# Four-axis SCARA robot arm, 4 kg payload

**Who and why**
- Small factories and system builders order it from our catalogue to pick, place and screw small parts, and bolt it up themselves. They want a fast arm at an entry price.
- 3,650 a year.

**Performance**
- Reach 400 mm, lift 150 mm, payload 4 kg
- Tool loads: 120 N down, 80 N sideways
- At least 5 m/s in the plane, 1 m/s vertically, 2,000°/s tool rotation
- At least ±120° at the shoulder, ±135° at the elbow, ±180° at the tool
- Repeatability ±0.02 mm in the plane

**Must fit**
- At most 20 kg and 550 mm high; base within 160 × 250 mm, cable fitting included
- Customers' M8 bench holes: 120 × 120 mm or 120 wide × 135 long, front pair 30 mm ahead of the shoulder axis
- A replacement arm returns to the same place
- Grippers clamp on a 16 mm h7 shank, at least 25 mm long
- Our existing controller, on 230 V mains: four 200 V AC servo outputs, 500 W of motors in all, resolver feedback, one 24 V brake output, three 24 V sensor inputs, 21 mm cable
- Ten user wires (15-pole D-sub at each end) and three 4 mm air lines to the outer arm

**Safety and use**
- ISO 10218-1. If control fails, shoulder, elbow and lift must still be stopped at the end of travel, at full load and speed.
- The load must not drop when power goes.
- Dry indoor use; no grease on the work
- Flexing cables can be changed on site without opening a joint.

**Cost**
- Parts and assembly at most €2,600, without controller

**Our shop**
- We mill, turn, grind, cut and bend sheet, weld, paint and assemble. Suppliers cast, forge, mould, extrude, plate and sell standard components.

## Design

**What 0.02 mm at 400 mm asks of a joint**

I start with the hardest number. At full reach, 0.02 mm is 0.05 mrad at the shoulder. A planetary gearbox with 3 arcminutes of backlash would let the tool wander 0.35 mm, so it is out. A strain wave reducer has practically no backlash, and at 50 to 1 the same 0.02 mm is 0.14° at the motor, which a resolver can see. Both swinging joints therefore get one, each with a crossed-roller bearing that also carries the arm.

I split the reach into 225 and 175 mm. Two links of 200 would come a little closer in, to about 104 mm from the shoulder against 114, but the shorter outer link cuts the payload's inertia about the elbow from 0.16 to 0.12 kg m².

Both joints turn at 600°/s, or 10.5 rad/s, with their motors at 5,000 rpm. The outstretched tool then moves at 10.5 × 0.4 + 10.5 × 0.175 = 6.0 m/s. A 200 W motor of 0.64 N m gives 32 N m at the shoulder before losses; I count on 25 rated and 56 at peak. I estimate the loaded, outstretched inertia at 1.35 kg m², of which the payload is 4 × 0.4² = 0.64, so full speed takes about 0.25 s. A 100 W motor gives the elbow 12.5 N m rated and 34 at peak. With two more of 100 W for lift and roll I use exactly the 500 W allowed, and three of the four motors share one frame size.

Each motor sits in line with its reducer. I could put the elbow's motor in the base and run a belt through the inner arm, which would lighten the arm but add pulleys, bearings and a tensioner. The cost aim decides against it.

**Lifting and turning one 16 mm shaft**

The gripper's shank sets the quill at 16 mm. It has to slide and turn, so it runs in a rotary ball spline. A screw thread could be cut on the quill itself, but that shaft is dearer and would carry a greased helix out over the work. I put a separate 12 mm ball screw 48 mm behind it, and a carriage ties the two at the top. The price is a lever: 420 N of peak thrust × 48 mm = 20 N m, which the quill's bearing pair must share with the ball nut. Two 10 mm spacers, one inside the other, spread that pair.

With 12 mm lead, 1.1 m/s needs 5,500 rpm. The screw stands free for 222 mm above its bearings; with a 10 mm core it would whirl near 8,700 rpm, so there is room. The lift motor is rated for 140 N at the screw, and quill, carriage and payload weigh about 48 N.

Roll takes 11.2 to 1 from two belt stages, 20 to 56 and 20 to 80 teeth. One stage from the same pinion would need a wheel of 224 teeth, 214 mm across, in an arm 138 mm wide. A hollow reducer would fit, but costs far more than two belts, their pulleys and an intermediate shaft. At 9.8 N m the second belt pulls 9.8 / 0.0382 = 257 N against a working tension of 300 N, so it is 15 mm wide; the other two are 9.

The lift and roll motors and the intermediate shaft are carried by 5 mm laser-cut steel plates, whose slots tension the belts without extra rollers. The screw housing must not shift, so a dowel and a diamond pin locate it. Their holes are reamed in one set-up with the spline's bore, which holds the 48 mm.

**Iron below, aluminium above**

At 3,650 a year a die pays for the inner arm and the outer arm's frame, both in A380. Milled from solid they would take far more machine time, which the cost aim speaks against. The inner arm is 34 mm deep at the shoulder and open below. With the elbow at 90°, 120 N twists it with 120 × 0.175 = 21 N m, so crossed diagonal ribs run under its top. The frame is a shallow tray with two beams rising inside the cover.

The base is sand-cast iron with 9 mm walls. Aluminium would save nearly 3 kg, but the limit of 20 kg doesn't ask for it, and iron is stiffer and cheaper to cast. Six bolt holes serve both bench patterns. A 6 mm reamed hole and the foot's milled sides, 137 mm apart, fix place and yaw against a pin and a fence.

The cover is injection moulded in ABS, 3 mm thick, with all its draft one way, so the mould needs no slides.

**Cables that bend but don't wring**

Leads through hollow joints would need hollow reducers and offset motors. I run them outside instead, in a 17 mm conduit that arches from the base to a steel box behind the elbow. A swivel fitting there keeps the joints from wringing the hose. The leads still twist inside it, by up to 261° over 730 mm, or 358° a metre. The cores are rated for 360, so there is almost no margin, and a harness must last at full twist in a test before release.

The whole harness is one wear part. It plugs into the outer arm's motors and board at one end and, but for earth and air, into a bracket behind the rear panel at the other. Every lead from the panel has a loop, so the panel comes 80 mm out with its plugs in.

**The end of travel**

Shoulder and elbow each stop on an 8 mm steel pin in a urethane sleeve, 3° beyond the working range. At the shoulder the contact's lever is only about 30 mm, so peak torque presses with 1.9 kN; 9 mm from its flange, the pin then sees about 330 MPa. Normalised C45 yields at 340, so the absorber named below must take this push too. Hit harder, the pin bends and takes an estimated 14 J, which spares the casting, and a hexagon key changes it. The lift stops on two clamp collars against rubber rings.

**Assembly and service**

The shoulder reducer drops into the base and its motor comes up from below. The inner arm is bolted on through a well in its top. The outer arm is built complete on the bench, then bolted to the inner arm from below. Harness, rear panel and cover come last. Screw and spline are greased with the cover off. The shoulder motor only comes out with the robot unbolted, which I accept.

**Check against the brief**

- Reach 400 mm, lift 150 mm: met. The quill's end travels from 131 mm above the bench face to 19 mm below it, so low work needs a plinth or the bench's edge.
- Payload and tool loads: drive forces suffice on paper, but only for short pushes: 120 N and the 48 N of weight ask 168 N of the lift, 80 N sideways 32 N m of the shoulder and 14 of the elbow, above their rated 140 N, 25 and 12.5 N m though under their peaks. How long the loads last must be asked. The structure is to be tested. At the bottom of the stroke 200 mm of quill stands out, and 80 N bends it 0.33 mm. I estimate that 120 N sinks the tool by about 0.55 mm with the elbow at 90°.
- Speeds: 6.0 m/s, 1.1 m/s and 2,600°/s by gearing; to be tested under load.
- Ranges: met joint by joint, ±132°, ±150° and ±360°. With shoulder and elbow both at the same end, the outer arm would run into the conduit, so the controller must bar that corner. Whether it cuts into ±120° with ±135° must be worked out; if so, the conduit has to be led clear.
- Repeatability: to be tested.
- Mass: met, 17 kg. Height: 485 mm over the cover, but I estimate that the conduit's arch rises to 515 when the arm swings right back; that is too rough to promise 550, and has to be measured on a first harness. Base: met, 140 × about 215 mm with the gland.
- Bench holes and return to place: met. Shank: met, 32 mm clear.
- Controller, user wires and air: met in number, with four servos of 500 W in all, one brake, three sensors, ten wires and three tubes. The lift has no sensor, so whether the controller can home it on a stop must be asked.
- End stops, ISO 10218-1: missed at the shoulder. Outstretched at full speed it carries ½ × 1.35 × 10.5² = 74 J against the pin's 14 J, and the controller's limits and braked stop are no help once control fails. It needs an absorber on a longer lever, sized for the 74 J, the rotor's energy and the motor's push; its stroke may use up the range beyond ±120°, and whether it fits between base and arm, and both castings bear its force, must still be checked. The elbow's estimated 12 J leaves out its rotor, which turns 50 times as fast, so the pin's 14 J may not do, even less if the motor still drives. It needs a thicker pin, with thread and castings worked out for the greater force; it is to be tested, like the lift. So is the rest of the standard.
- No drop: a spring brake on the lift motor needs 48 N × 12 mm / 2π = 0.09 N m; to be tested. It acts through the belt, so a broken belt would let the load fall. It must grip the ball screw instead, which turns as fast as the motor and so needs no more torque; room for it has to be found.
- Dry indoor use: met; the cover isn't sealed. Grease: O-rings, lip seals and a sleeve round the screw hold it back, but the quill carries a film out, so this is missed; to be tested. A bellows from the spline nut to the lower collar must enclose the film, and its folded length may call for a longer quill, which would bend by more than the 0.33 mm above.
- Cable change without opening a joint: met.
- Cost: not costed, so the €2,600 isn't shown; suppliers' prices and shop hours must be added up, the four changes included. Belts for roll, die-cast arms, in-line motors, slotted plates and the slideless cover mould serve it.

The model that follows has none of these four changes yet, and all four hold up its release.

design.py (build123d, millimetres) builds the pieces and their assembly, and ends with product, the parts list, where each made piece names the folder of its shop programs. Its other words: bodies: what moves as one, the first standing still; joins: how the copies of a body hold; joints: a tree, each at 0 in the pose drawn; flexible: thin and springy; stops: copies that meet at the end of a range; loops: pins that close a linkage; couples: gears, screws, belts and cables; cables: drawn only; order: each copy with the way it comes from, and how far; show: about six seconds of the product at work; stands: false if it is held, hung or bolted down; mounted: what a wall, door or bench holds; along: threaded on before the wire is fixed; in_place: wound, tied or threaded where it sits; yearly: how many are made in a year; spec: the ratings, loads, sizes and flows of such a product; drives: what moves each axis; tools: tool points with their payload; unit: two parts of one bought reducer or screw. Part 1 of 4:

FILE: design.py
"""Four-axis SCARA robot: 400 mm reach, 150 mm lift, 4 kg payload.

Links and what they carry keep their height above the table as z. The inner arm has the shoulder at its
origin and the outer arm the elbow; both point along -x.
"""

import functools
import math
from types import SimpleNamespace as Sizes

from build123d import *


# ---------------------------------------------------------------- geometry helpers


def slope(angle):
    return math.tan(math.radians(angle))


def polar(r, angle, about=(0, 0)):
    return about[0] + r * math.cos(math.radians(angle)), about[1] + r * math.sin(math.radians(angle))


def circle_of(r, count, first=0, about=(0, 0)):
    return [polar(r, first + 360 * k / count, about) for k in range(count)]


def mirrored(spots):
    return [(x, side * y) for x, y in spots for side in (-1, 1)]


def level(spots, z):
    return [(x, y, z) for x, y in spots]


def bridge(a, b, r):
    """The circle of radius r (negative: hollow) that touches the circles a and b, each (x, y, r), of an anticlockwise outline."""
    p, q, d = abs(r - a[2]), abs(r - b[2]), math.dist(a[:2], b[:2])
    turn = math.degrees(math.acos((p * p + d * d - q * q) / (2 * p * d)))
    return *polar(p, math.degrees(math.atan2(b[1] - a[1], b[0] - a[0])) + math.copysign(turn, r), a), r


def both_sides(circles):
    """A half outline, listed from +x to -x on the +y side, completed by its mirror image."""
    return [*circles, *((x, -y, r) for x, y, r in circles[::-1] if abs(y) > 1e-6)]


def outline(circles, inset=0):
    """The face inside a string drawn anticlockwise round circles (x, y, r); it runs outside those with a negative r."""
    circles = [(x, y, r - inset) for x, y, r in circles]
    pairs = list(zip(circles, circles[1:] + circles[:1]))
    leans = [max(-1, min(1, round((a[2] - b[2]) / math.dist(a[:2], b[:2]), 11))) for a, b in pairs]
    normals = [math.degrees(math.atan2(b[1] - a[1], b[0] - a[0]) - math.acos(lean)) for (a, b), lean in zip(pairs, leans)]
    edges = []
    for k, (a, b) in enumerate(pairs):
        sweep = (normals[k] - normals[k - 1]) % 360 - 360 * (a[2] < 0)
        edges.append(Edge.make_three_point_arc(*(polar(a[2], normals[k - 1] + sweep * t, a) for t in (0, 0.5, 1))))
        start, end = polar(a[2], normals[k], a), polar(b[2], normals[k], b)
        if math.dist(start, end) > 1e-4:
            edges.append(Edge.make_line(start, end))
    return Face(Wire(edges))


def oblong(x0, x1, y0, y1, r):
    return [(x1 - r, y1 - r, r), (x0 + r, y1 - r, r), (x0 + r, y0 + r, r), (x1 - r, y0 + r, r)]


def drafted(face, start, end, draft):
    """A prism over face from height start to end that narrows by draft on its way."""
    prism = Solid.extrude(face.moved(Pos(0, 0, start)), (0, 0, end - start))
    walls = [f for f in prism.faces() if abs(f.normal_at().Z) < 0.5]
    return prism.draft(walls, Plane((0, 0, start), z_dir=(0, 0, end - start)), draft)


def across(face, half=150):
    """A side view (x, z) drawn right through the piece."""
    return Solid.extrude(Plane.XZ.offset(-half) * face, (0, -2 * half, 0))


def turned(*points):
    """The solid that the half section (r, z) sweeps about z."""
    with BuildPart() as body:
        with BuildSketch(Plane.XZ):
            Polygon(*(p for p, q in zip(points, points[1:] + points[:1]) if math.dist(p, q) > 1e-9), align=None)
        revolve(axis=Axis.Z)
    return body.solid()


def ring(inner, outer, z0, z1):
    return turned((inner, z0), (outer, z0), (outer, z1), (inner, z1))


def peg(r, start, end, draft):
    """A round boss or core pin of radius r at height start that narrows by draft toward end."""
    return turned((0, start), (r, start), (r - abs(end - start) * slope(draft), end), (0, end))


def rim(part, picked):
    """The edges at which the picked faces meet the rest."""
    edges = [e for f in part.faces() if picked(f) for e in f.edges()]
    return [e for e in edges if edges.count(e) == 1]


PITCH, BOSS_R = {3: 0.5, 4: 0.7, 5: 0.8, 10: 1.5}, 4
CLEARANCE = {3: 3.4, 4: 4.5, 5: 5.5}
COUNTERBORE, SUNK_HEAD = {3: 6, 4: 7.5}, 6.72
LEAD_IN, EDGE = 0.5, 0.3
FIT = 0.02  # play across a pilot
STOCK, SAND_STOCK = 0.5, 2.5  # on die-cast and sand-cast faces that are machined
UP, DOWN = (Align.CENTER, Align.CENTER, Align.MIN), (Align.CENTER, Align.CENTER, Align.MAX)
FLIP = (180, 0, 0)


def bore(d, depth, lead=LEAD_IN):
    """A seat with its lead-in, from z = 0 down."""
    return turned((0, 0), (d / 2 + lead, 0), (d / 2, -lead), (d / 2, -depth), (0, -depth))


def drill_depth(m, depth):
    return depth + 2 * PITCH[m]


def tapped(m, depth):
    """A blind thread with the rest of its drilled hole, from z = 0 down."""
    core, end = (m - PITCH[m]) / 2, drill_depth(m, depth)
    return turned((0, 0), (m / 2, 0), (m / 2, -depth), (core, -depth), (core, -end), (0, -end - core / slope(59)))


def belt_centres(drive):
    """The distance between the pulleys at which the belt is taut."""
    r1, r2 = (n * drive.pitch / math.tau for n in drive.pulleys)
    c = drive.teeth * drive.pitch / 3
    for _ in range(30):
        a = math.asin((r1 - r2) / c)
        c = (drive.teeth * drive.pitch - r1 * (math.pi + 2 * a) - r2 * (math.pi - 2 * a)) / (2 * math.cos(a))
    return c


# ---------------------------------------------------------------- axes

INNER_LINK, OUTER_LINK = 225, 175
SHOULDER_ANGLE, ELBOW_ANGLE, ROLL_ANGLE = 6, 24, -46
SHOULDER_RANGE, ELBOW_RANGE, ROLL_RANGE, STROKE, OVERTRAVEL = 132, 150, 360, 150, 3
QUILL = (-OUTER_LINK, 0)

# ---------------------------------------------------------------- bought drives

GEAR_20 = Sizes(flange=86, circle=78, body=70, depth=31, pitch=50.8, width=7.5, inner_circle=62, output=54, output_circle=42)
GEAR_17 = Sizes(flange=79, circle=71, body=62, depth=27, pitch=43.2, width=6.5, inner_circle=54, output=46, output_circle=34)
GEAR_RATIO, GEAR_FLANGE_T, GEAR_OUTPUT_Z, GEAR_CUP_Z, CUP_WALL = 50, 4.5, 10.5, -7, 0.6
GEAR_SCREWS, OUTPUT_SCREWS, OUTPUT_THREAD, DOWEL_D, DOWEL_L, DOWEL_IN, DOWEL_ANGLE = 12, 8, 9.5, 3, 10, 5, 22.5
# Beside a pilot or a round dowel, the second locator is a diamond pin. Its two lands stand across the line of centres, so that it sets the angle
# and leaves the distance 0.04 of room each way
DIAMOND = Sizes(shank=DOWEL_D + 0.02, head=DOWEL_D - 0.03, land=1, narrow=2.4)  # the shank is s6, 0.004 to 0.02 tight in an H7 hole
ROLLER, ROLLER_Z, LIP_SEAL = 4, -2.5, 3
OUTPUT_SEAL_D, CORD, GROOVE_W, GROOVE_DEPTH = 20, 1.5, 2, 1.2
SPIGOT_CORD, SPIGOT_GROOVE_W, SPIGOT_GROOVE_DEPTH = 1, 1.35, 0.8  # keeps the grease from running out past a motor's spigot
WASHER_D, WASHER_T, WASHER_SCREWS = 25, 2.5, circle_of(8.5, 3, 60)

# AC servo motors with the usual 60 and 40 mm faces and keyed shafts; end threads to DIN 332
MOTOR_60 = Sizes(side=60, corner=40, spigot=50, flange=6, stator=58, iron=54, rotor=28, shaft=11, reach=30, key=4, end=4, end_depth=11,
                 holes=circle_of(35, 4, 45))
MOTOR_40 = Sizes(side=40, corner=27, spigot=30, flange=5, stator=55, iron=34, rotor=18, shaft=8, reach=25, key=3, end=3, end_depth=7,
                 holes=circle_of(23, 2, 135))
SPIGOT_H, RESOLVER_L, BRAKE_L, KEY_L = 2.5, 20, 32, 12
# The plugs for power, resolver and brake have noses of three shapes, and none enters another's socket
POWER, RESOLVER, BRAKE = range(3)
PLUG_NOSES, NOSE_L, PLUG_H, PLUG_PRESS, SOCKET_H, SOCKET_WALL = [(10, 10), (14, 6), (12, 8)], 6, 8, 0.04, 8, 1.5

# Motor flanges
FLANGE_T, FLANGE_LIP, FLANGE_NECK, FLANGE_SUNK, FLANGE_THREAD = 14, 2, 2.5, 3.5, 8.5
FLANGE_1 = Sizes(d=78, neck=75, gear=GEAR_20, motor=MOTOR_60, seal=53, screws=circle_of(GEAR_20.inner_circle / 2, 8, 22.5))
FLANGE_2 = Sizes(d=68, neck=68, gear=GEAR_17, motor=MOTOR_40, seal=45, screws=circle_of(GEAR_17.inner_circle / 2, 4, 22.5))

# ---------------------------------------------------------------- base

FOOT_T, FOOT_HALF, FOOT_DRAFT = 11, 70, 2
BASE_FRONT_R, BASE_HIP_Y, BASE_FLANK, BASE_DRAFT = 51.5, 58, 51, 1
REAR_X, REAR_LEAN = 126, 3
LEDGE_LOW, LEDGE_HIGH, BASE_TOP = 111, 131, 137.5
TURRET_R, DECK_R, DECK_EDGE, CONDUIT_X = 46, 22, 2, 96
BASE_WALL, REAR_WALL, DECK_WALL, DECK_T = 9, 12, 6.5, 7.5
# The cored room, as radius and height, stays 3 mm clear of motor, flange and reducer; above it the seat is bored
DRIVE_ROOM, SEAT_DEPTH = [(44.5, -SAND_STOCK - 1), (43.2, 103), (41, 109), (38.7, 111.5), (38.5, 121.5), (34, 126)], 17
BOLT_D, BOLTS = 9, mirrored([(-30, 60), (90, 60), (105, 60)])  # for M8
BOLT_SEAT_D, BOLT_SEAT_Z = 17.5, 9.5  # spot faces for ISO 7089 washers
LOCATING_D, LOCATING_HOLE = 6, (-10, 62)  # 6 H7
EARTH_HOLE = (118, -57)
# The lower half of the foot is milled back in one set-up with the locating hole. Pin and either side fix the base's place and its yaw
DATUM_HALF, DATUM_H, DATUM_RELIEF_R = 68.5, 5, 4
SENSOR_D, SENSOR_L, SENSOR_R, SENSOR_GAP = 8, 26, 58, 0.7  # M8 x 1 inductive origin sensors, set with a feeler gauge
BOTTOM_T, BOTTOM_SUNK, BOTTOM_SCREWS = 2.5, 3, mirrored([(24, 54), (112, 46)])

BASE_FRONT, BASE_HIP = (0, 0, BASE_FRONT_R), (40, BASE_HIP_Y - 40, 40)
BASE_SIDE = [(86, BASE_FLANK + 60, -60), BASE_HIP, bridge(BASE_HIP, BASE_FRONT, 110), BASE_FRONT]
BASE_PLAN = both_sides([(140, BASE_FLANK - 10, 10), *BASE_SIDE])
BOTTOM_PLAN, BOTTOM_INSET = both_sides([(REAR_X - 8.5, 44, 8.5), (24, 49.5, 12), BASE_FRONT]), 1.8
LEDGE = [(160, LEDGE_HIGH - 10, 10), (68, LEDGE_HIGH - 60, 60), (-8, LEDGE_LOW + 70, -70), (-70, LEDGE_LOW - 10, 10), (-70, -20, 10), (160, -20, 10)]
DECK_PLAN = [(CONDUIT_X, 0, DECK_R), (0, 0, TURRET_R)]
FOOT_CORNER = (-31, FOOT_HALF - 13, 13)
FOOT_PLAN = both_sides([(109, FOOT_HALF - 18, 18), FOOT_CORNER, bridge(FOOT_CORNER, (FOOT_CORNER[0], -FOOT_CORNER[1], FOOT_CORNER[2]), 200)])
DATUM_CORNERS = [(REAR_X - 6.5, 44, 9), (BOLTS[-1][0], DATUM_HALF - 9, 9)]
DATUM_PLAN = both_sides([DATUM_CORNERS[0], bridge(*DATUM_CORNERS, -DATUM_RELIEF_R), DATUM_CORNERS[1], (-60, DATUM_HALF - 9, 9)])

# Rear panel: x across the base and y up its leaning rear face
REAR = Plane((REAR_X, 0, FOOT_T), x_dir=(0, 1, 0), z_dir=(1, 0, slope(REAR_LEAN)))
PANEL_T, PANEL_PLAN, WINDOW_PLAN = 2, oblong(-44.5, 44.5, 0.8, 114, 4), oblong(-35, 35, 4.5, 107, 5)
PANEL_SCREWS = [(side * 40, v) for v in (14, 102) for side in (-1, 1)]
PANEL_GLAND, PANEL_DSUB, PANEL_EARTHS = (-7, 24), (26, 27.5), [(-28, 86), (-8, 96)]
UNION_D, UNION_AF, UNION_IN, UNION_PITCH = 10, 12, 14, 17
PANEL_UNIONS = [(PANEL_DSUB[0], 76 + k * UNION_PITCH) for k in (-1, 0, 1)]
TOOTHED_T, SLOT_WASHER_T, NUT_T = 0.5, 0.8, 3.2  # M4: DIN 6798 A, ISO 7089 and ISO 4032
DSUB_CUT, DSUB_POSTS, DSUB_DEPTH = (27.5, 10), [(-16.65, 0), (16.65, 0)], 7  # D-sub, 15 poles

# Nylon cable glands
PG21 = Sizes(d=28.3, pitch=1.588, thread=11, af=33, high=32, hexagon=7.7, cable=17, nut_af=36, nut_t=7)
M32 = Sizes(d=32, pitch=1.5, thread=10, af=36, high=35, hexagon=8.4, cable=21, nut_af=36, nut_t=4)
CONDUIT_D = PG21.cable
# At the outer arm the conduit ends in a fitting that turns freely, so that the joints bend it but don't wring it
SWIVEL = Sizes(body=14, high=36, sleeve=22, collar=24, play=0.05)

# The conduit's harness is a wear part. It plugs into receptacles on a bracket behind the rear panel, and so does the shoulder's origin sensor
BRACKET = Sizes(t=2, bend=2, half=18, deep=60, high=17, v=47, screws=[(-11, 11), (11, 11)])
POWER_PORT, SIGNAL_PORT = Sizes(size=(18, 14), at=(0, 36)), Sizes(size=(22, 9), at=(0, 51))  # one at a time, the plugs pass the deck's hole
USER_PORT, SENSOR_PORT = Sizes(size=(14, 8), at=(7.5, 21)), Sizes(size=(9, 7), at=(-9, 21))
PORTS = [POWER_PORT, SIGNAL_PORT, USER_PORT, SENSOR_PORT]
PORT_UNDER, PORT_RIM, PORT_WALL, PORT_PLAY, PORT_BARB, PORT_PLUG_H = 8, 1.5, 1, 0.2, 0.5, 11
# At each end of the conduit a tie with a screw eye holds the harness: to a lug in the base casting, and to a pillar in the user box
TIE = Sizes(bundle=13.4, width=3.6, t=1.2, head=(6.4, 8.8, 4.6), hole=4.4, eye_t=1.8)
TIE_BACK, TIE_ASIDE = (TIE.bundle + TIE.t + TIE.head[0]) / 2, TIE.bundle / 2 + TIE.head[2] + TIE.hole
TIE_SEAT, TIE_LUG_T, TIE_LUG_EDGE = (CONDUIT_X - TIE_BACK, -TIE_ASIDE, 112), 10, 6
BOX_PILLAR, BOX_PILLAR_L = (-TIE_ASIDE, 238.5), 24

# ---------------------------------------------------------------- inner arm

ARM_TOP, ARM_UNDER_1, ARM_UNDER_2, ARM_DRAFT, ARM_EDGE = 177, 143, 149.5, 1.5, 2.5
ARM_END_1, ARM_END_2 = (0, 0, 46.5), (-INNER_LINK, 0, 44)
ARM_PLAN = both_sides([ARM_END_1, bridge(ARM_END_1, ARM_END_2, -640), ARM_END_2])
ARM_SIDE = [(290, 300, 10), (-490, 300, 10), (-490, ARM_UNDER_2 + 10, 10), (-176, ARM_UNDER_2 - 200, -200), (-68, ARM_UNDER_1 + 200, 200),
            (290, ARM_UNDER_1 + 10, 10)]
TAIL_PLAN, TAIL_TOP, TAIL_SLOPE = [(56, 0, 8.5), (30, 0, 14)], (64, 0, 164.5), 20
ARM_WALL, ARM_RIB, ARM_FLOOR, PILOT_DEPTH, TAIL_POCKET = 4, 4, 6, 2, [(50.3, side * 2.6, 4.9) for side in (-1, 1)]
CAP_T, SHOULDER_CAP, ELBOW_CAP = 2.5, Sizes(d=84, screws=circle_of(37.5, 4, 45)), Sizes(d=81, screws=circle_of(36, 4, 45))
# Shoulder and elbow each stop on a screwed steel pin in a urethane buffer. The shoulder's meets the deck's flank at 135 degrees, with 1.9 kN at peak
# torque, which the pin bears elastically. At about 4.4 kN it bends, and takes 14 J in 20 degrees, while flange and thread spare the casting
STOP = Sizes(d=8, nose=11.5, root=0.6, flange=18, flange_t=2, m=10, shank=14, relief=(7.7, 3), key=4, key_depth=4)
BUFFER_X, BUFFER_D, STOP_BOSS_R, STOP_SEAT, STOP_SEAT_D, STOP_THREAD = -61, 13, 9.5, ARM_UNDER_1 + 1, 20, STOP.shank + 2.5
ELBOW_SEAT = 182
SHOULDER_FACE, ELBOW_FACE = BASE_TOP + GEAR_OUTPUT_Z, ELBOW_SEAT - GEAR_OUTPUT_Z
DOG_1, DOG_2 = (SENSOR_R, 0), (SENSOR_R - INNER_LINK, 0)
DOG_BOSS_R, DOG_BOSS_UNDER, PAD_PLAN, PAD_UNDER = 3.5, 148, [(-73.5, 0, ARM_RIB / 2 - 0.2), (-76, 0, ARM_RIB / 2 - 0.2)], 140.5
# Two zigzag ribs cross on the centre rib; their diagonals take the twist of a bent elbow
NODE_X, NODE_R = -113.5, 8
ARM_ZIGZAG = [(-30, 22), (BUFFER_X, 0), (-87, 35), (NODE_X, 0), (-140, 34), DOG_2, (-197, 22)]
ARM_RIBS = [((BUFFER_X, 0), DOG_2), *zip(mirrored(ARM_ZIGZAG), mirrored(ARM_ZIGZAG[1:]))]

# ---------------------------------------------------------------- outer arm and cover

FRAME_UNDER, SEAM, FRAME_DRAFT = 184.5, 205, 2
NOSE_R, FLANK_R, HALF_WIDTH = 49, 450, 69
COVER_TOP, COVER_DRAFT, COVER_EDGE, COVER_HEEL_X, COVER_HEEL_LEAN = 485, 2, 19, 82, 9
COVER_WALL, FRAME_WALL, FRAME_FLOOR, HUB_TOP, RIB_TOP = 3, 5, 189, 189.5, 194.5
NOSE = (*QUILL, NOSE_R)
FLANK = (QUILL[0] + math.sqrt((FLANK_R - NOSE_R) ** 2 - (FLANK_R - HALF_WIDTH) ** 2), HALF_WIDTH - FLANK_R, FLANK_R)
HEEL_X = COVER_HEEL_X - COVER_EDGE / math.cos(math.radians(COVER_HEEL_LEAN))
HEEL = (HEEL_X, FLANK[1] + math.sqrt((FLANK_R - COVER_EDGE) ** 2 - (HEEL_X - FLANK[0]) ** 2), COVER_EDGE)
COVER_PLAN = both_sides([(*polar(FLANK_R - 20, 68, FLANK), 20), FLANK, NOSE])
HEEL_LINE = lambda z, r: (COVER_HEEL_X - (z - SEAM) * slope(COVER_HEEL_LEAN) - r / math.cos(math.radians(COVER_HEEL_LEAN)), z, r)
ROOF = [HEEL_LINE(150, 10), HEEL_LINE(272, 36), (28, 430, -107), (-111, COVER_TOP - 24, 24), (-147, COVER_TOP - 70, 70), (-250, 373, 30), (-260, 150, 10)]
FACET_HALF, FACET_LOW, FACET_END, FACET_DEPTH = 19, 455, -150, 0.6
GROOVE_R, GROOVE_DRAFT, GROOVE_SEAT, SCREW_INSET = 3, 0.5, 3, 2.8
GROOVES = [Sizes(on=FLANK, at=105.8, front=12, rear=45), Sizes(on=HEEL, at=70, front=30, rear=12)]
COVER_SCREWS = mirrored([polar(g.on[2] - SCREW_INSET, g.at, g.on) for g in GROOVES])
# The cover's gate lies under the end of its rim, beside the user box. A pocket in the frame clears what is left of it
GATE_ANGLE, COVER_GATE_W, GATE_POCKET_DEPTH = 14, 6, 0.8
COVER_GATE = Pos(*polar(COVER_EDGE, GATE_ANGLE, HEEL), SEAM) * Rot(0, 0, GATE_ANGLE)
GATE_POCKET = oblong(-COVER_WALL - 1, COVER_GATE_W, -COVER_GATE_W / 2 - 1, COVER_GATE_W / 2 + 1, 1)
NOSE_BOSS, NOSE_UNDER, HUB_R, RIB_END = (39, 31), 176, 44.5, 40
WEDGE_UNDER = 169
# The elbow's stop pin stands on a pad under the frame; its buffer meets the inner arm's waist at 153 degrees
LUG_X, LUG_D, LUG_SEAT, LUG_PAD_R, LUG_BOSS_TOP = -94, 16, 184, 10.5, 198.5
ELBOW_SENSOR, SENSOR_BOSS = polar(SENSOR_R, 237), (181, 192)

# The user box behind the elbow carries the conduit's swivel fitting, on four standoffs
BOX_X, BOX_HALF, BOX_TOP, BOX_T, BOX_BEND = 100, 34, 254.5, 1.5, 1.5
BOX_FRONT, BOX_SIDE, BOX_LOW, GLAND_X = 34, 60, SEAM + 0.5, 64
STANDOFF_L, STANDOFFS = 30, mirrored([(44, 25.5), (72, 25.5)])
BOX_DSUB_Z, BOX_UNIONS_Z = 227.5, 214
WELL_FRONT, WELL_HALF, BOX_GAP = 37, 32, 0.5
TAB = (BOX_X - 2.5, BOX_HALF - 2, 4)
TAB_ROOT = (HEEL[0] + math.sqrt((COVER_EDGE + 4) ** 2 - (BOX_HALF + 6 - HEEL[1]) ** 2), BOX_HALF + 6, -4)
FRAME_PLAN = both_sides([TAB, TAB_ROOT, HEEL, FLANK, NOSE])
TRAY_PLAN = both_sides([(BOX_X - 8.5, BOX_HALF - 8, 10), (HEEL[0] + 21, BOX_HALF + 6, -4), HEEL, FLANK, NOSE])

# ---------------------------------------------------------------- lift and roll drives

# All three belts are 3GT, whose working tension is 180 N at 9 wide and 300 N at 15; the roll's peak torque pulls 100 and 257 N
GT_3 = dict(pitch=3, back=0.89, land=0.38, tooth=((0.33, 1.1), (0.72, 0.74), (1.02, 0)))
LIFT_BELT = Sizes(**GT_3, width=9, teeth=60, pulleys=(24, 24), angle=-39)
ROLL_BELT_1 = Sizes(**GT_3, width=9, teeth=73, pulleys=(56, 20), angle=15)
ROLL_BELT_2 = Sizes(**GT_3, width=15, teeth=113, pulleys=(80, 20), angle=16.5)
# One pulley of each pair has flanges; the other slips into its belt
PULLEY_FLANGE_T, GROOVE_PLAY, HUB_D, HUB_L = 1, 0.02, 16, 7
LIFT_PINION = Sizes(belt=LIFT_BELT, teeth=24, face=12.5, flange=0, bore=8, hub_l=HUB_L)
LIFT_PULLEY = Sizes(belt=LIFT_BELT, teeth=24, face=10.5, flange=26, bore=8, hub_l=HUB_L)
ROLL_PINION_1 = Sizes(belt=ROLL_BELT_1, teeth=20, face=12.5, flange=0, bore=8, hub_l=HUB_L)
IDLER_WHEEL = Sizes(belt=ROLL_BELT_1, teeth=56, face=10.5, flange=57, bore=10, hub_l=2.5)
ROLL_PINION_2 = Sizes(belt=ROLL_BELT_2, teeth=20, face=16.5, flange=23, bore=8, hub_l=HUB_L)
ROLL_WHEEL = Sizes(belt=ROLL_BELT_2, teeth=80, face=16.5, bore=40, screws=circle_of(25, 6, 30), sunk=6.5)
KEY, KEY_SUNK, SHORT_KEY, LONG_KEY = 3, 1.8, 10, 16  # DIN 6885 A; on every 8 mm seat as wide as on the motors' shafts
RETAINER_D, SET_SCREW_Z, SET_SCREW_ANGLES = 15, 3.5, (120, 240)
SCREW = (QUILL[0] + 48, 0)
IDLER = polar(belt_centres(ROLL_BELT_2), ROLL_BELT_2.angle, QUILL)
LIFT_MOTOR = polar(belt_centres(LIFT_BELT), LIFT_BELT.angle, SCREW)
ROLL_MOTOR = polar(belt_centres(ROLL_BELT_1), ROLL_BELT_1.angle, IDLER)
POST_R, POST_TOP, POST_THREAD, WEB_TOP, PLATE_T, EAR_R, SLOT_TRAVEL = 4, 220, 9.5, 210, 5, 6.5, 3.5
PLATE_TOP = POST_TOP + PLATE_T
SCREW_EARS, SCREW_DOWELS = mirrored([(0, 26), (-19, 26)]), mirrored([(-9.5, 26)])
IDLER_EARS = [polar(35.5, 132), polar(38, 155), polar(35.5, 306), polar(45, 319)]
LIFT_EARS, ROLL_EARS = [(29, 12), (-29, -8), (29, -12)], [(38, 5), (27, 15), (-7, -27)]
ROLL_SENSOR, ROLL_DOG_R = polar(28, 60, QUILL), 26.5
BOARD, BOARD_SIZE, BOARD_T, BOARD_HOLES = (8, -46), (54, 21), 1.6, [(-22.5, 0), (22.5, 0)]
BOARD_SOCKETS, BOARD_SOCKET_H = {"J1": (9, 4.5), "J2": (-3, 4.5), "J3": (-12, 4.5), "J4": (-11, -4.5)}, 6
# Four clips hold the roll sensor's lead, and a wall of the frame keeps it from the lift belt. Each clip: its post, and the way to its loop
CLIP = Sizes(lead=2.5, t=1, width=7, reach=7, z=207.5)
CLIPS = [(polar(41, 120, QUILL), -60), (polar(41, 240, QUILL), 60), ((-138, -40), -100), ((-46, -50.5), -90)]
GUARD_Y, GUARD_TOP = -50.5, 214
# A tie round the elbow's motor holds the leads of all three motors and the brake in two of its flutes
MOTOR_TIE_Z, FLUTE_EDGE, FLUTE_BUNDLE_D, FLUTE_BUNDLES = 255, 11.5, 8, circle_of(23.3, 2, 45)
EARTH_POST, TERMINAL_T, TERMINAL_R, TERMINAL_L = (14, 49), 0.75, 2.1, 17


def around(centre, spots):
    return [(centre[0] + x, centre[1] + y) for x, y in spots]


SCREW_POSTS, DOWEL_POSTS, IDLER_POSTS = around(SCREW, SCREW_EARS), around(SCREW, SCREW_DOWELS), around(IDLER, IDLER_EARS)
LIFT_POSTS, ROLL_POSTS = around(LIFT_MOTOR, LIFT_EARS), around(ROLL_MOTOR, ROLL_EARS)
BOARD_POSTS, STANDOFF_FOOT = around(BOARD, BOARD_HOLES), BOX_TOP - BOX_T - STANDOFF_L

B7000, B7001, B6001 = Sizes(bore=10, d=26, ring=14.6), Sizes(bore=12, d=28, ring=17.1), Sizes(bore=12, d=28, ring=17.1)
BEARING_W, LOCK_NUT_T, LOCK_NUT_AF, RELIEF_D, RELIEF_W = 8, 5, {10: 16, 12: 17}, 8.5, 1.5
# The lift's thrust runs through two matched pairs of angular contact bearings, back to back. A nut draws their inner rings together to the maker's
# preload, and a cap's spigot clamps the outer rings. A pair is up to 0.5 under its width, so that 0.3 to 0.8 stays open under the cap's flange
CAP_SUNK, CAP_GAP, CAP_PLAY, CAP_THREAD = 1, 0.8, 0.06, 8
SCREW_CAP = Sizes(d=41, t=3.5, edge=EDGE, seat=B7000.d, land=23, screws=circle_of(16.5, 4, 45))
QUILL_CAP = Sizes(d=43, t=2.5, edge=1, seat=B7001.d, land=25, screws=circle_of(17.5, 4, 45))
CAP_SPIGOT = CAP_SUNK + CAP_GAP
# The screw's cap rises as a sleeve past the second roll belt, and keeps the screw's grease off belt and wheel; a flat clears the roll hub
SLEEVE_D, SLEEVE_BORE, SLEEVE_TOP, SCREW_CAP_FLAT = 15, 13, 273, 15.5
BEARING_TOP, JOURNAL_END, SHAFT_END = PLATE_TOP + 2 * BEARING_W, PLATE_TOP - LOCK_NUT_T - 0.5, PLATE_TOP - MOTOR_40.reach
HOUSING = Sizes(foot=8, r=20, ear=6, high=BEARING_TOP + CAP_SUNK - POST_TOP)
# The idler's bearings stand far apart, each close to its belt
CARTRIDGE = Sizes(d=33, low=215, high=34, flange=46, flange_t=5, land=25, screws=circle_of(20, 3, 75))
IDLER_COLLAR_D, IDLER_COLLAR_TOP, IDLER_END = 15, 251, SHAFT_END + 0.5
IDLER_TOP = IDLER_COLLAR_TOP + ROLL_PINION_2.face + 2 * PULLEY_FLANGE_T + HUB_L
ROLL_HUB = Sizes(d=36, flange=62, flange_z=22.5, seat=29, high=32, spigot=22, bore=18, screws=circle_of(14, 6), sunk=8)
SCREW_D, SCREW_LEAD, SCREW_TOP = 12, 12, 463
BALL_NUT = Sizes(d=24, long=22, flange=40, flats=28, flange_t=8, screws=mirrored([polar(16, 60), polar(16, 120)]))
SPLINE = Sizes(nut=36, low=181, high=223, ring=48, ring_low=185, seat=200, flange=64, flange_t=6, thread=7.5, screws=circle_of(28, 6, 30))
QUILL_D, QUILL_BORE, QUILL_END, QUILL_TOP, SPLINE_BALL, SPLINE_CIRCLE = 16, 7, 122, 450, 3, 17.4
COLLAR_D, COLLAR_T, COLLAR_Z, COLLAR_FLAT, FLAT_DEPTH = 35, 10, 154, 16.5, 0.5
COLLAR_SLIT, CLAMP_X, CLAMP_SEAT = 1.5, -12, 5
SHAFT_SPACER = Sizes(bore=12.2, d=16, long=CARTRIDGE.high - 2 * BEARING_W)
# The quill's two spacers are ground together, so that the pair keeps its preload; they spread it against the ball nut's lever
QUILL_SPACER = Sizes(bore=12.2, d=16, long=10)
CARRIAGE_SPACER = Sizes(bore=24, d=27.9, long=QUILL_SPACER.long)
CARRIAGE_Z, CARRIAGE_R, CARRIAGE_LIP, CARRIAGE_STEP, CARRIAGE_STEP_X, CARRIAGE_THREAD = 415, 21.5, 2, 12, 28, 9.5
QUILL_SHOULDER = CARRIAGE_Z + CARRIAGE_LIP
QUILL_BEARING_TOP = QUILL_SHOULDER + 2 * BEARING_W + QUILL_SPACER.long
CARRIAGE_T = QUILL_BEARING_TOP + CAP_SUNK - CARRIAGE_Z
DAMPER_D, DAMPER_BORE, DAMPER_T = 30, 17, 5
# The collars meet their dampers OVERTRAVEL beyond each end of the stroke
TOP_STOP = SPLINE.low - DAMPER_T - COLLAR_Z - COLLAR_T
BOTTOM_STOP = TOP_STOP - STROKE - 2 * OVERTRAVEL
UPPER_COLLAR_Z = SPLINE.high + ROLL_HUB.high + DAMPER_T - BOTTOM_STOP


# ================================================================ castings and cover


@functools.cache
def base_body(wall=0, rear=0, roof=0, deck_plan=tuple(DECK_PLAN)):
    """The base without its foot, or the room inside walls of those thicknesses."""
    with BuildPart() as body:
        add(drafted(outline(BASE_PLAN, wall - (FOOT_T + SAND_STOCK + 1) * slope(BASE_DRAFT)), -SAND_STOCK - 1, BASE_TOP, BASE_DRAFT))
        split(bisect_by=REAR.offset(-rear), keep=Keep.BOTTOM)
        fillet([e for e in body.faces().sort_by(Axis.X)[-1].edges() if e.bounding_box().size.Z > 50], 4)
        add(across(outline(LEDGE, roof)), mode=Mode.INTERSECT)
        fillet(rim(body.part, lambda f: f.normal_at().Z > 0.5), 2.5)
        deck = drafted(outline(deck_plan), BASE_TOP - roof, 95, -BASE_DRAFT)
        add(deck.fillet(DECK_EDGE, deck.faces().sort_by(Axis.Z)[-1].edges()))
    return body.part


@functools.cache
def foot_blend():
    """The cove between the base's wall and its foot; it fades out at the round front and the rear face."""
    with BuildPart() as blend:
        add(drafted(outline(BASE_PLAN, -FOOT_T / 2 * slope(BASE_DRAFT)), FOOT_T / 2, 2 * FOOT_T, BASE_DRAFT))
        with Locations((CONDUIT_X / 2, 0, FOOT_T)):
            Box(300, 200, FOOT_T / 2, align=DOWN)
        fillet([e for e in blend.edges().filter_by_position(Axis.Z, FOOT_T, FOOT_T) if abs(e.center().Y) < 90 and -90 < e.center().X < 180], 2)
        add(drafted(outline(FOOT_PLAN, 2.2), FOOT_T / 2, FOOT_T + 3, FOOT_DRAFT), mode=Mode.INTERSECT)
        split(bisect_by=REAR.offset(-12), keep=Keep.BOTTOM)
    return blend.part


def base_window():
    return REAR.location * drafted(outline(WINDOW_PLAN), 0, -REAR_WALL - 1, 5)


@functools.cache
def base_room():
    """All that the core forms: the room for the drive, the rear window and the hole in the turret"""
    with BuildPart() as room:
        add(base_body(BASE_WALL, REAR_WALL, DECK_T, ((CONDUIT_X, 0, DECK_R - DECK_WALL), (0, 0, GEAR_20.body / 2 + 1))))
        add(turned((0, DRIVE_ROOM[0][1]), *DRIVE_ROOM, (0, DRIVE_ROOM[-1][1])))
        add(peg(GEAR_20.body / 2 - SAND_STOCK, BASE_TOP - DECK_T, BASE_TOP + SAND_STOCK, 2))
        add(base_window())
        with BuildPart(mode=Mode.SUBTRACT) as lug:  # for the harness's tie
            x, y, z = TIE_SEAT
            add(Solid.make_box(TIE_LUG_T, BASE_FLANK + y + TIE_LUG_EDGE, BASE_TOP - z, Plane((x - TIE_LUG_T, -BASE_FLANK, z - TIE_LUG_EDGE))))
            fillet(lug.edges(), 1.5)
    return room.part


@functools.cache
def base_outside():
    with BuildPart() as base:
        add(drafted(outline(FOOT_PLAN, -SAND_STOCK * slope(FOOT_DRAFT)), -SAND_STOCK, FOOT_T, FOOT_DRAFT))
        fillet(base.faces().sort_by(Axis.Z)[-1].edges(), 1.5)
        add([foot_blend(), base_body()])
        split(bisect_by=Plane.XY.offset(-SAND_STOCK))
        add(drafted(outline(DECK_PLAN, DECK_EDGE + 0.1), BASE_TOP, BASE_TOP + SAND_STOCK, 10))
    return base.part


def make_base():
    with BuildPart() as base:
        add(base_outside())
        add(base_room(), mode=Mode.SUBTRACT)
        split(bisect_by=Plane.XY)
        split(bisect_by=Plane.XY.offset(BASE_TOP), keep=Keep.BOTTOM)
        extrude(outline(BOTTOM_PLAN, BOTTOM_INSET), BOTTOM_SUNK, dir=(0, 0, 1), mode=Mode.SUBTRACT)
        with BuildSketch():
            Rectangle(4 * REAR_X, 4 * FOOT_HALF)
            add(outline(DATUM_PLAN), mode=Mode.SUBTRACT)
        extrude(amount=DATUM_H, mode=Mode.SUBTRACT)
        with Locations((0, 0, BASE_TOP)):
            add(bore(GEAR_20.body, SEAT_DEPTH), mode=Mode.SUBTRACT)
            with PolarLocations(GEAR_20.circle / 2, GEAR_SCREWS):
                add(tapped(3, 9), mode=Mode.SUBTRACT)
            with Locations(DOG_1):
                Hole(SENSOR_D / 2, DECK_T)
            with Locations((CONDUIT_X, 0)):
                Hole(PG21.d / 2, DECK_T + DECK_EDGE)
        with Locations(*level(BOLTS, BOLT_SEAT_Z)):
            Cylinder(BOLT_SEAT_D / 2, FOOT_T, align=UP, mode=Mode.SUBTRACT)
            Cylinder(BOLT_D / 2, FOOT_T, align=DOWN, mode=Mode.SUBTRACT)
        with Locations(LOCATING_HOLE):
            Cylinder(LOCATING_D / 2, FOOT_T, align=UP, mode=Mode.SUBTRACT)
        with Locations(EARTH_HOLE):
            Cylinder(2, FOOT_T, align=UP, mode=Mode.SUBTRACT)
        with Locations(*level(BOTTOM_SCREWS, BOTTOM_SUNK)):
            add(tapped(3, 7), rotation=FLIP, mode=Mode.SUBTRACT)
        with Locations(REAR), Locations(*PANEL_SCREWS):
            add(tapped(4, 7.5), mode=Mode.SUBTRACT)
        with Locations(Plane(TIE_SEAT, z_dir=(1, 0, 0))):
            Cylinder(2, TIE_LUG_T, align=DOWN, mode=Mode.SUBTRACT)
    return base.part


ARM_HUBS = [Sizes(at=(0, 0), gear=GEAR_20, cap=SHOULDER_CAP, face=SHOULDER_FACE, way=1, joint_side=ARM_UNDER_1, cap_side=ARM_TOP),
            Sizes(at=(-INNER_LINK, 0), gear=GEAR_17, cap=ELBOW_CAP, face=ELBOW_FACE, way=-1, joint_side=ARM_TOP, cap_side=ARM_UNDER_2)]


def hub_pocket(hub):
    """The pocket for the output screws and the recess for its cap"""
    pad, floor, seat = hub.face + hub.way * ARM_FLOOR, hub.face + hub.way * (ARM_FLOOR - PILOT_DEPTH), hub.cap_side - hub.way * CAP_T
    with BuildPart() as pocket:
        add(peg(hub.cap.d / 2 - 0.3, seat, floor, 1.5))
        fillet(pocket.edges().filter_by_position(Axis.Z, floor, floor), 1.5)
        add(peg(hub.gear.output / 2, pad, floor, -45), mode=Mode.SUBTRACT)
        for x, y in hub.cap.screws:
            add(drafted(outline([(x, y, 3), (1.3 * x, 1.3 * y, 3)]), seat, floor, -1.2), mode=Mode.SUBTRACT)
        add(peg(hub.cap.d / 2 + 0.45, hub.cap_side, seat, 4))
    return pocket.part.moved(Pos(*hub.at))


def hub_recess(hub):
    """The recess for the reducer's screw heads, with the cast pilot"""
    step, seat = hub.face - hub.way * PILOT_DEPTH, hub.face - hub.way * STOCK
    with BuildPart() as recess:
        add(peg(hub.gear.circle / 2 + 3.9, hub.joint_side, step, 3))
        add(peg(hub.gear.output / 2 - STOCK, step, seat, 3))
    return recess.part.moved(Pos(*hub.at))


@functools.cache
def arm_pockets():
    """The room between the ribs under the inner arm"""
    with BuildSketch() as cells:
        add(outline(ARM_PLAN, ARM_WALL))
        for x, _, r in (ARM_END_1, ARM_END_2):
            with Locations((x, 0)):
                Circle(r - 1.2, mode=Mode.SUBTRACT)
        for x, r in ((BUFFER_X, STOP_BOSS_R), (NODE_X, NODE_R), (DOG_2[0], DOG_BOSS_R)):
            with Locations((x, 0)):
                Circle(r, mode=Mode.SUBTRACT)
        for a, b in ARM_RIBS:
            add(outline([(*a, ARM_RIB / 2), (*b, ARM_RIB / 2)]), mode=Mode.SUBTRACT)
    rounded = [offset(offset(cell, -1.8), 1.8).face() for cell in cells.faces()]
    pockets = [drafted(cell, ARM_UNDER_1 - 1, ARM_TOP - ARM_WALL, ARM_DRAFT)
               for cell in rounded] + [drafted(outline(TAIL_POCKET), ARM_UNDER_1 - 1, TAIL_TOP[2], ARM_DRAFT)]
    pockets += [Pos(BUFFER_X, 0) * peg((STOP.m - PITCH[STOP.m]) / 2 - 0.2, ARM_UNDER_1 - 1, ARM_TOP - ARM_WALL - 2, 1.2),
                Pos(NODE_X, 0) * peg(NODE_R - ARM_RIB + 1, ARM_UNDER_1 - 1, ARM_TOP - ARM_WALL, ARM_DRAFT)]
    return [pocket.fillet(0.8, pocket.faces().sort_by(Axis.Z)[-1].edges()) for pocket in pockets]


def arm_studs():
    """What stands out under the ribs: the boss of the elbow's dog, and a pad beside the stop buffer."""
    return [Pos(*DOG_2) * peg(DOG_BOSS_R, ARM_UNDER_2 + 1, DOG_BOSS_UNDER, 3), drafted(outline(PAD_PLAN), ARM_UNDER_1 + 1, PAD_UNDER, 3)]


@functools.cache
def inner_arm_casting():
    with BuildPart() as arm:
        add(drafted(outline(ARM_PLAN), ARM_UNDER_1 - 1, ARM_TOP, ARM_DRAFT))
        fillet(arm.faces().sort_by(Axis.Z)[-1].edges(), ARM_EDGE)
        with BuildPart() as tail:
            add(drafted(outline(TAIL_PLAN), ARM_UNDER_1 - 1, ARM_TOP, ARM_DRAFT))
            split(bisect_by=Plane(TAIL_TOP, z_dir=(slope(TAIL_SLOPE), 0, 1)), keep=Keep.BOTTOM)
            split(bisect_by=Plane.YZ.offset(SHOULDER_CAP.d / 2 + 1))
        add(across(outline(ARM_SIDE)), mode=Mode.INTERSECT)
        add(arm_pockets(), mode=Mode.SUBTRACT)
        add(arm_studs())
        with Locations(DOG_2):  # the hole for the elbow's dog is cored
            add(peg(1.6, ARM_TOP, ARM_TOP - 8, 1.5), mode=Mode.SUBTRACT)
        for hub in ARM_HUBS:
            add([hub_pocket(hub), hub_recess(hub)], mode=Mode.SUBTRACT)
    return arm.part


def make_inner_arm():
    with BuildPart() as arm:
        add(inner_arm_casting())
        for hub in ARM_HUBS:
            out = Rot(90 + 90 * hub.way, 0, 0)
            with Locations(Pos(*hub.at, hub.face - hub.way * PILOT_DEPTH) * out):
                add(bore(hub.gear.output, PILOT_DEPTH), mode=Mode.SUBTRACT)
                with PolarLocations(hub.gear.output_circle / 2, OUTPUT_SCREWS):
                    Cylinder(CLEARANCE[4] / 2, PILOT_DEPTH + ARM_FLOOR, align=DOWN, mode=Mode.SUBTRACT)
            with Locations((*polar(hub.gear.output_circle / 2, hub.way * DOWEL_ANGLE, hub.at), hub.face)):
                Hole(DOWEL_D / 2, ARM_FLOOR)
            with Locations(*level(around(hub.at, hub.cap.screws), hub.cap_side - hub.way * CAP_T)):
                add(tapped(3, 7), rotation=(90 - 90 * hub.way, 0, 0), mode=Mode.SUBTRACT)
        with Locations((BUFFER_X, 0, STOP_SEAT)):  # spot face and M10 for the stop pin
            Cylinder(STOP_SEAT_D / 2, STOP_SEAT - PAD_UNDER, align=DOWN, mode=Mode.SUBTRACT)
            add(tapped(STOP.m, STOP_THREAD), rotation=FLIP, mode=Mode.SUBTRACT)
        with Locations((*DOG_1, ARM_UNDER_1)):
            add(tapped(4, 10), rotation=FLIP, mode=Mode.SUBTRACT)
        with Locations((*DOG_2, ARM_TOP)):
            add(tapped(4, 10), mode=Mode.SUBTRACT)
    return arm.part


TENSION_POSTS = IDLER_POSTS + LIFT_POSTS + ROLL_POSTS
FRAME_POSTS = ([(spot, POST_TOP, 4) for spot in [*SCREW_POSTS, *TENSION_POSTS, EARTH_POST]] + [(spot, POST_TOP, 3) for spot in BOARD_POSTS]
               + [(spot, STANDOFF_FOOT, 4) for spot in STANDOFFS] + [(spot, CLIP.z, 3) for spot, _ in CLIPS])
SPLINE_LUGS = around(QUILL, SPLINE.screws)
FRAME_RIBS = [(SPLINE_LUGS[0], SCREW_POSTS[3]), (SCREW_POSTS[1], ROLL_POSTS[2]), (SPLINE_LUGS[5], SCREW_POSTS[2]), (SCREW_POSTS[0], LIFT_POSTS[0]),
              (SPLINE_LUGS[1], COVER_SCREWS[1]), (SPLINE_LUGS[4], COVER_SCREWS[0]), ((-104, -62), (-104, 62)), ((RIB_END, 0), (BOX_X - 4, 0))]
# Inside the cover the flanks rise as two beams. Deep webs tie them to a collar round the elbow's hub and to the posts
BEAM_SIDE, BEAM_INSETS = [(-160, FRAME_UNDER), (40, FRAME_UNDER), (38, SEAM), (20, 216), (-135, 216), (-158, SEAM)], (3.8, 6.6)
HUB_COLLAR = (39, 42)
FRAME_WEBS = [([SCREW_POSTS[2], SCREW_POSTS[0], LIFT_POSTS[1], (-114, -59)], SEAM),
              ([SCREW_POSTS[3], SCREW_POSTS[1], *IDLER_POSTS[1::-1], (-112, 59)], WEB_TOP),
              ([polar(RIB_END, 204), *LIFT_POSTS[::2], (-62, -63)], SEAM), ([polar(RIB_END, 186), *IDLER_POSTS[:1:-1]], WEB_TOP),
              ([polar(RIB_END, 167), ROLL_POSTS[2]], WEB_TOP), ([polar(RIB_END, 118), (-32, 63)], SEAM), ([polar(RIB_END, 250), (-15, -62)], SEAM),
              ([LIFT_POSTS[1], (LIFT_MOTOR[0] - 10, GUARD_Y), (LIFT_MOTOR[0] + 12, GUARD_Y), LIFT_POSTS[2]], GUARD_TOP),
              ([LIFT_POSTS[2], CLIPS[3][0]], SEAM),
              *(([polar(RIB_END, side * 55), (34, side * 55)], SEAM) for side in (-1, 1))]


def screw_grooves(wall=0):
    """The tapering grooves that lead the driver to the cover's screws, or what a wall of that thickness adds behind them."""
    grooves = []
    for g in GROOVES:
        root = polar(g.on[2] - SCREW_INSET, g.at, g.on)
        plan = [(*spot, GROOVE_R) for spot in (root, polar(9, g.at - g.rear, root), polar(9, g.at + g.front, root))]
        foot = SEAM - 3 if wall else SEAM + GROOVE_SEAT
        groove = Solid.make_loft([outline(plan, -wall - (z - foot) * slope(GROOVE_DRAFT)).outer_wire().moved(Pos(0, 0, z))
                                  for z in (foot, (foot + COVER_TOP) / 2, COVER_TOP)])
        grooves += [groove, groove.mirror(Plane.XZ)]
    return grooves


@functools.cache
def frame_tray():
    """The room in the frame, less its ribs and bosses"""
    with BuildPart() as tray:
        add(drafted(outline(TRAY_PLAN, FRAME_WALL - 3 * slope(FRAME_DRAFT)), SEAM + 3, FRAME_FLOOR, FRAME_DRAFT))
        fillet(tray.faces().sort_by(Axis.Z)[0].edges(), 1.5)
        with Locations(QUILL):  # the nose boss is cored out round the ball spline's seat
            add(turned((0, FRAME_FLOOR), (0, SPLINE.low), (NOSE_BOSS[1] - 0.5, SPLINE.low), (NOSE_BOSS[0] + 1, FRAME_FLOOR)))
            add(peg(SPLINE.ring / 2 + 3, SPLINE.seat + STOCK, NOSE_UNDER, -1.2), mode=Mode.SUBTRACT)
            with Locations(*SPLINE.screws):
                add(peg(BOSS_R, SPLINE.seat + STOCK, NOSE_UNDER, -1.2), mode=Mode.SUBTRACT)
            add(drafted(outline(oblong(-31.8, -27.6, -6, 6, 1.5)), SPLINE.low + 3, NOSE_UNDER + 1, 3))
        with Locations(*COVER_SCREWS):
            add(peg(5, SEAM, FRAME_UNDER, -2), mode=Mode.SUBTRACT)
        for a, b in FRAME_RIBS:
            add(drafted(outline([(*a, 1.5), (*b, 1.5)]), RIB_TOP, NOSE_UNDER, -2.5), mode=Mode.SUBTRACT)
        add(peg(HUB_R - 3, HUB_TOP, FRAME_UNDER, -10), mode=Mode.SUBTRACT)
        with Locations((LUG_X, 0)):
            add(peg(STOP_BOSS_R, LUG_BOSS_TOP, FRAME_UNDER, -1.5), mode=Mode.SUBTRACT)
            add(peg((STOP.m - PITCH[STOP.m]) / 2 - 0.2, LUG_BOSS_TOP, LUG_SEAT - STOCK, 2))
    return tray.part


def frame_beams():
    low, top = FRAME_UNDER + 1, BEAM_SIDE[3][1]
    with BuildPart() as beams:
        add(drafted(outline(COVER_PLAN, BEAM_INSETS[0] - (SEAM - low) * slope(COVER_DRAFT)), low, top, COVER_DRAFT))
        add(drafted(outline(COVER_PLAN, BEAM_INSETS[1]), top, low, 1), mode=Mode.SUBTRACT)
        add(across(Face(Wire.make_polygon(BEAM_SIDE))), mode=Mode.INTERSECT)
    return beams.solids()


def gate_pocket():
    return COVER_GATE * drafted(outline(GATE_POCKET), 0, -GATE_POCKET_DEPTH, 10)

@functools.cache
def frame_casting():
    with BuildPart() as frame:
        add(drafted(outline(FRAME_PLAN), SEAM, FRAME_UNDER, FRAME_DRAFT))
        fillet(frame.faces().sort_by(Axis.Z)[0].edges(), 1.5)
        with BuildPart() as lip:  # locates the cover
            add(drafted(outline(COVER_PLAN, COVER_WALL + 0.4), SEAM, SEAM + 2.5, 5))
            split(bisect_by=Plane((HEEL_X - 6, 0, SEAM), z_dir=(1, 0, 0.1)), keep=Keep.BOTTOM)
            with Locations(*COVER_SCREWS):
                add(peg(GROOVE_R + COVER_WALL + 4, SEAM, SEAM + 3, -5), mode=Mode.SUBTRACT)
        with Locations(QUILL):
            add(turned((0, FRAME_UNDER), (NOSE_BOSS[0], FRAME_UNDER), (NOSE_BOSS[1], NOSE_UNDER), (0, NOSE_UNDER)))
            with BuildPart(mode=Mode.PRIVATE) as wedge:
                add(drafted(outline(oblong(-37, -20.5, -9, 9, 2)), FRAME_UNDER, WEDGE_UNDER, 3))
                split(bisect_by=Plane((-26, 0, WEDGE_UNDER), z_dir=(1, 0, 0.9)))
            with BuildPart(mode=Mode.PRIVATE) as fin:
                add(drafted(outline(oblong(NOSE_BOSS[1] - 4, 52, -2.5, 2.5, 2)), FRAME_UNDER, NOSE_UNDER + 0.5, 3))
                split(bisect_by=Plane((44, 0, NOSE_UNDER), z_dir=(-1, 0, 0.8)))
            add([wedge.part, fin.part])
        add(peg(HUB_R, FRAME_UNDER, ELBOW_SEAT - STOCK, 10))
        with Locations((LUG_X, 0)):
            add(peg(LUG_PAD_R, FRAME_UNDER, LUG_SEAT - STOCK, 45))
        with Locations(ELBOW_SENSOR):
            add(peg(8, FRAME_UNDER, SENSOR_BOSS[0], 30))
        add([frame_tray(), gate_pocket()], mode=Mode.SUBTRACT)
        with Locations(ELBOW_SENSOR):
            add(peg(8, SENSOR_BOSS[1], FRAME_UNDER + 1, -3))
            add(peg(SENSOR_D / 2 - 0.8, *SENSOR_BOSS[::-1], 3), mode=Mode.SUBTRACT)
        for spot, top, _ in FRAME_POSTS:
            with Locations(spot):
                add(peg(POST_R, top + STOCK, FRAME_UNDER + 1, -1))
        with Locations(*DOWEL_POSTS):
            add(peg(POST_R - 0.5, POST_TOP + STOCK, FRAME_UNDER + 1, -1))
        add(frame_beams())
        add(peg(HUB_COLLAR[1], WEB_TOP, FRAME_UNDER + 1, -1.2) - peg(HUB_COLLAR[0], WEB_TOP, FRAME_UNDER + 1, 1.2))
        for corners, top in FRAME_WEBS:
            for a, b in zip(corners, corners[1:]):
                add(drafted(outline([(*a, 1.25), (*b, 1.25)]), top, FRAME_UNDER + 1, -1.2))
        with Locations(QUILL):
            add(peg(SPLINE.ring / 2 - 0.4, SPLINE.seat + STOCK, SPLINE.low + 1, 1.2), mode=Mode.SUBTRACT)
            add(peg(SPLINE.nut / 2 + 1.8, SPLINE.low + 1, NOSE_UNDER, 3), mode=Mode.SUBTRACT)
        add(peg(GEAR_17.body / 2 - 0.4, HUB_TOP, ELBOW_SEAT - STOCK, 2), mode=Mode.SUBTRACT)
    return frame.part


def make_frame():
    with BuildPart() as frame:
        add(frame_casting())
        with Locations((0, 0, ELBOW_SEAT)):
            Cylinder(HUB_R + 1, STOCK, align=DOWN, mode=Mode.SUBTRACT)
            add(bore(GEAR_17.body, HUB_TOP - ELBOW_SEAT), rotation=FLIP, mode=Mode.SUBTRACT)
            with PolarLocations(GEAR_17.circle / 2, GEAR_SCREWS):
                Cylinder(1.5, HUB_TOP - ELBOW_SEAT, align=UP, mode=Mode.SUBTRACT)
        with Locations((LUG_X, 0, LUG_SEAT)):  # spot face and M10 for the stop pin
            Cylinder(LUG_PAD_R, STOCK, align=DOWN, mode=Mode.SUBTRACT)
            Cylinder(STOP.m / 2, LUG_BOSS_TOP - LUG_SEAT, align=UP, mode=Mode.SUBTRACT)
        with Locations((*QUILL, SPLINE.seat)):
            Cylinder(SPLINE.flange / 2 + 1.5, STOCK, align=UP, mode=Mode.SUBTRACT)
            add(bore(SPLINE.ring, SPLINE.seat - SPLINE.low - 1), mode=Mode.SUBTRACT)
            with Locations(*SPLINE.screws):
                add(tapped(4, SPLINE.thread), mode=Mode.SUBTRACT)
        for spot, top, m in FRAME_POSTS:
            with Locations((*spot, top)):
                Cylinder(POST_R + 0.5, STOCK, align=UP, mode=Mode.SUBTRACT)
                add(tapped(m, POST_THREAD), mode=Mode.SUBTRACT)
        with Locations(*level(DOWEL_POSTS, POST_TOP)):  # 3 H7, reamed in one set-up with the ball spline's bore
            Cylinder(POST_R + 0.5, STOCK, align=UP, mode=Mode.SUBTRACT)
            add([bore(DOWEL_D, DOWEL_IN, EDGE), bore(DOWEL_D - 0.2, DOWEL_IN + 1, EDGE)], mode=Mode.SUBTRACT)
        with Locations(*level(COVER_SCREWS, SEAM)):
            add(tapped(3, 8), mode=Mode.SUBTRACT)
        with Locations((*ELBOW_SENSOR, SENSOR_BOSS[1])):
            Cylinder(SENSOR_D / 2, SENSOR_BOSS[1] - SENSOR_BOSS[0], align=DOWN, mode=Mode.SUBTRACT)
    return frame.part


@functools.cache
def cover_body(wall=0):
    """The cover's smooth body, or the room inside a wall of that thickness."""
    with BuildPart() as body:
        add(drafted(outline(COVER_PLAN, wall - 2 * slope(COVER_DRAFT)), SEAM - 2, COVER_TOP + 5, COVER_DRAFT))
        add(across(outline(ROOF, wall)), mode=Mode.INTERSECT)
        fillet([e for e in rim(body.part, lambda f: f.normal_at().Z > 0.08) if e.center().Z > SEAM], COVER_EDGE - wall)
    return body.part


def cover_well(wall=0):
    """The well in which the conduit gland stands"""
    return drafted(outline(oblong(WELL_FRONT, BOX_X + 60, -WELL_HALF, WELL_HALF, 8), -wall), BOX_TOP + BOX_GAP, 340, -1.5)


def cover_notch():
    """The opening for the user box"""
    return drafted(outline(oblong(HEEL_X - 5, BOX_X + 60, -BOX_HALF - BOX_GAP, BOX_HALF + BOX_GAP, 2)), BOX_TOP + BOX_GAP, SEAM - 2, -1)


@functools.cache
def cover_room(wall=COVER_WALL):
    with BuildPart() as room:
        add(cover_body(wall))
        add(cover_well(wall), mode=Mode.SUBTRACT)
        add(screw_grooves(wall), mode=Mode.SUBTRACT)
    return room.part


@functools.cache
def cover_outside():
    with BuildPart() as cover:
        add(cover_body())
        split(bisect_by=Plane.XY.offset(SEAM))
        with BuildPart(mode=Mode.SUBTRACT):  # shallow facet over the nose
            add(drafted(outline(oblong(QUILL[0] - 2 * NOSE_R, FACET_END, -FACET_HALF, FACET_HALF, 8)), FACET_LOW, COVER_TOP + 1, -3))
            add(cover_body(FACET_DEPTH), mode=Mode.SUBTRACT)
        add(screw_grooves(), mode=Mode.SUBTRACT)
        add(cover_well(), mode=Mode.SUBTRACT)
    return cover.part


def make_cover():
    with BuildPart() as cover:
        add(cover_outside())
        add(cover_room(), mode=Mode.SUBTRACT)
        add(cover_notch(), mode=Mode.SUBTRACT)
        with Locations(*level(COVER_SCREWS, SEAM)):
            Cylinder(CLEARANCE[3] / 2, GROOVE_SEAT, align=UP, mode=Mode.SUBTRACT)
    return cover.part


# ================================================================ sheet metal

BRACKET_SEAT = (PANEL_GLAND[0], BRACKET.v)
BRACKET_SCREWS = around(BRACKET_SEAT, BRACKET.screws)
PANEL_HOLES = ([(spot, CLEARANCE[4]) for spot in [*PANEL_SCREWS, *PANEL_EARTHS, *BRACKET_SCREWS]] + [(PANEL_GLAND, M32.d + 0.3)]
               + [(spot, UNION_D + 0.3) for spot in PANEL_UNIONS])
BOX_UNIONS = [(k * UNION_PITCH, BOX_UNIONS_Z) for k in (-1, 0, 1)]
BOX_REAR = Plane((BOX_X, 0, 0), x_dir=(0, 1, 0), z_dir=(1, 0, 0))
BOX_FOLD, BOX_RELIEF, BOX_CORNER_GAP = BOX_T + BOX_BEND, 2, 0.3


def dsub_cutout():
    with BuildSketch() as cutout:
        RectangleRounded(*DSUB_CUT, 3)
        with Locations(*DSUB_POSTS):
            Circle(1.6)
    return cutout.sketch


def countersink():
    """For an ISO 10642 M3 head, from z = 0 down."""
    return turned((0, 0), (SUNK_HEAD / 2 + 0.05, 0), (CLEARANCE[3] / 2, (CLEARANCE[3] - SUNK_HEAD) / 2 - 0.05), (0, (CLEARANCE[3] - SUNK_HEAD) / 2 - 0.05))


def bottom_plate_blank():
    with BuildSketch() as blank:
        add(outline(BOTTOM_PLAN, BOTTOM_INSET + 0.4))
        with Locations(*BOTTOM_SCREWS):
            Circle(CLEARANCE[3] / 2, mode=Mode.SUBTRACT)
    return blank.face()


def make_bottom_plate():
    with BuildPart() as plate:
        extrude(bottom_plate_blank(), BOTTOM_T, dir=(0, 0, 1))
        with Locations(*BOTTOM_SCREWS):
            add(countersink(), rotation=FLIP, mode=Mode.SUBTRACT)
    return plate.part


def rear_panel_blank():
    with BuildSketch() as blank:
        add(outline(PANEL_PLAN))
        for spot, d in PANEL_HOLES:
            with Locations(spot):
                Circle(d / 2, mode=Mode.SUBTRACT)
        with Locations(PANEL_DSUB):
            add(dsub_cutout(), rotation=90, mode=Mode.SUBTRACT)
    return blank.face()


def make_rear_panel():
    with BuildPart() as panel:
        extrude(rear_panel_blank(), PANEL_T, dir=(0, 0, 1))
    return panel.part


BRACKET_FOLD = BRACKET.t + BRACKET.bend


def bracket_shelf():
    """The shelf of the connector bracket, from its bend on."""
    with BuildSketch() as shelf:
        with Locations((0, BRACKET_FOLD)):
            Rectangle(2 * BRACKET.half, BRACKET.deep - BRACKET_FOLD, align=(Align.CENTER, Align.MIN))
        fillet(shelf.vertices().group_by(Axis.Y)[-1], 3)
        for port in PORTS:
            with Locations(port.at):
                Rectangle(*(side + PORT_PLAY for side in port.size), mode=Mode.SUBTRACT)
    return shelf.face()


def bracket_leg():
    """The leg that lies against the panel, with its height as y."""
    with BuildSketch() as leg:
        with Locations((0, BRACKET_FOLD)):
            Rectangle(2 * BRACKET.half, BRACKET.high - BRACKET_FOLD, align=(Align.CENTER, Align.MIN))
        fillet(leg.vertices().group_by(Axis.Y)[-1], 3)
        with Locations(*BRACKET.screws):
            Circle(CLEARANCE[4] / 2, mode=Mode.SUBTRACT)
    return leg.face()
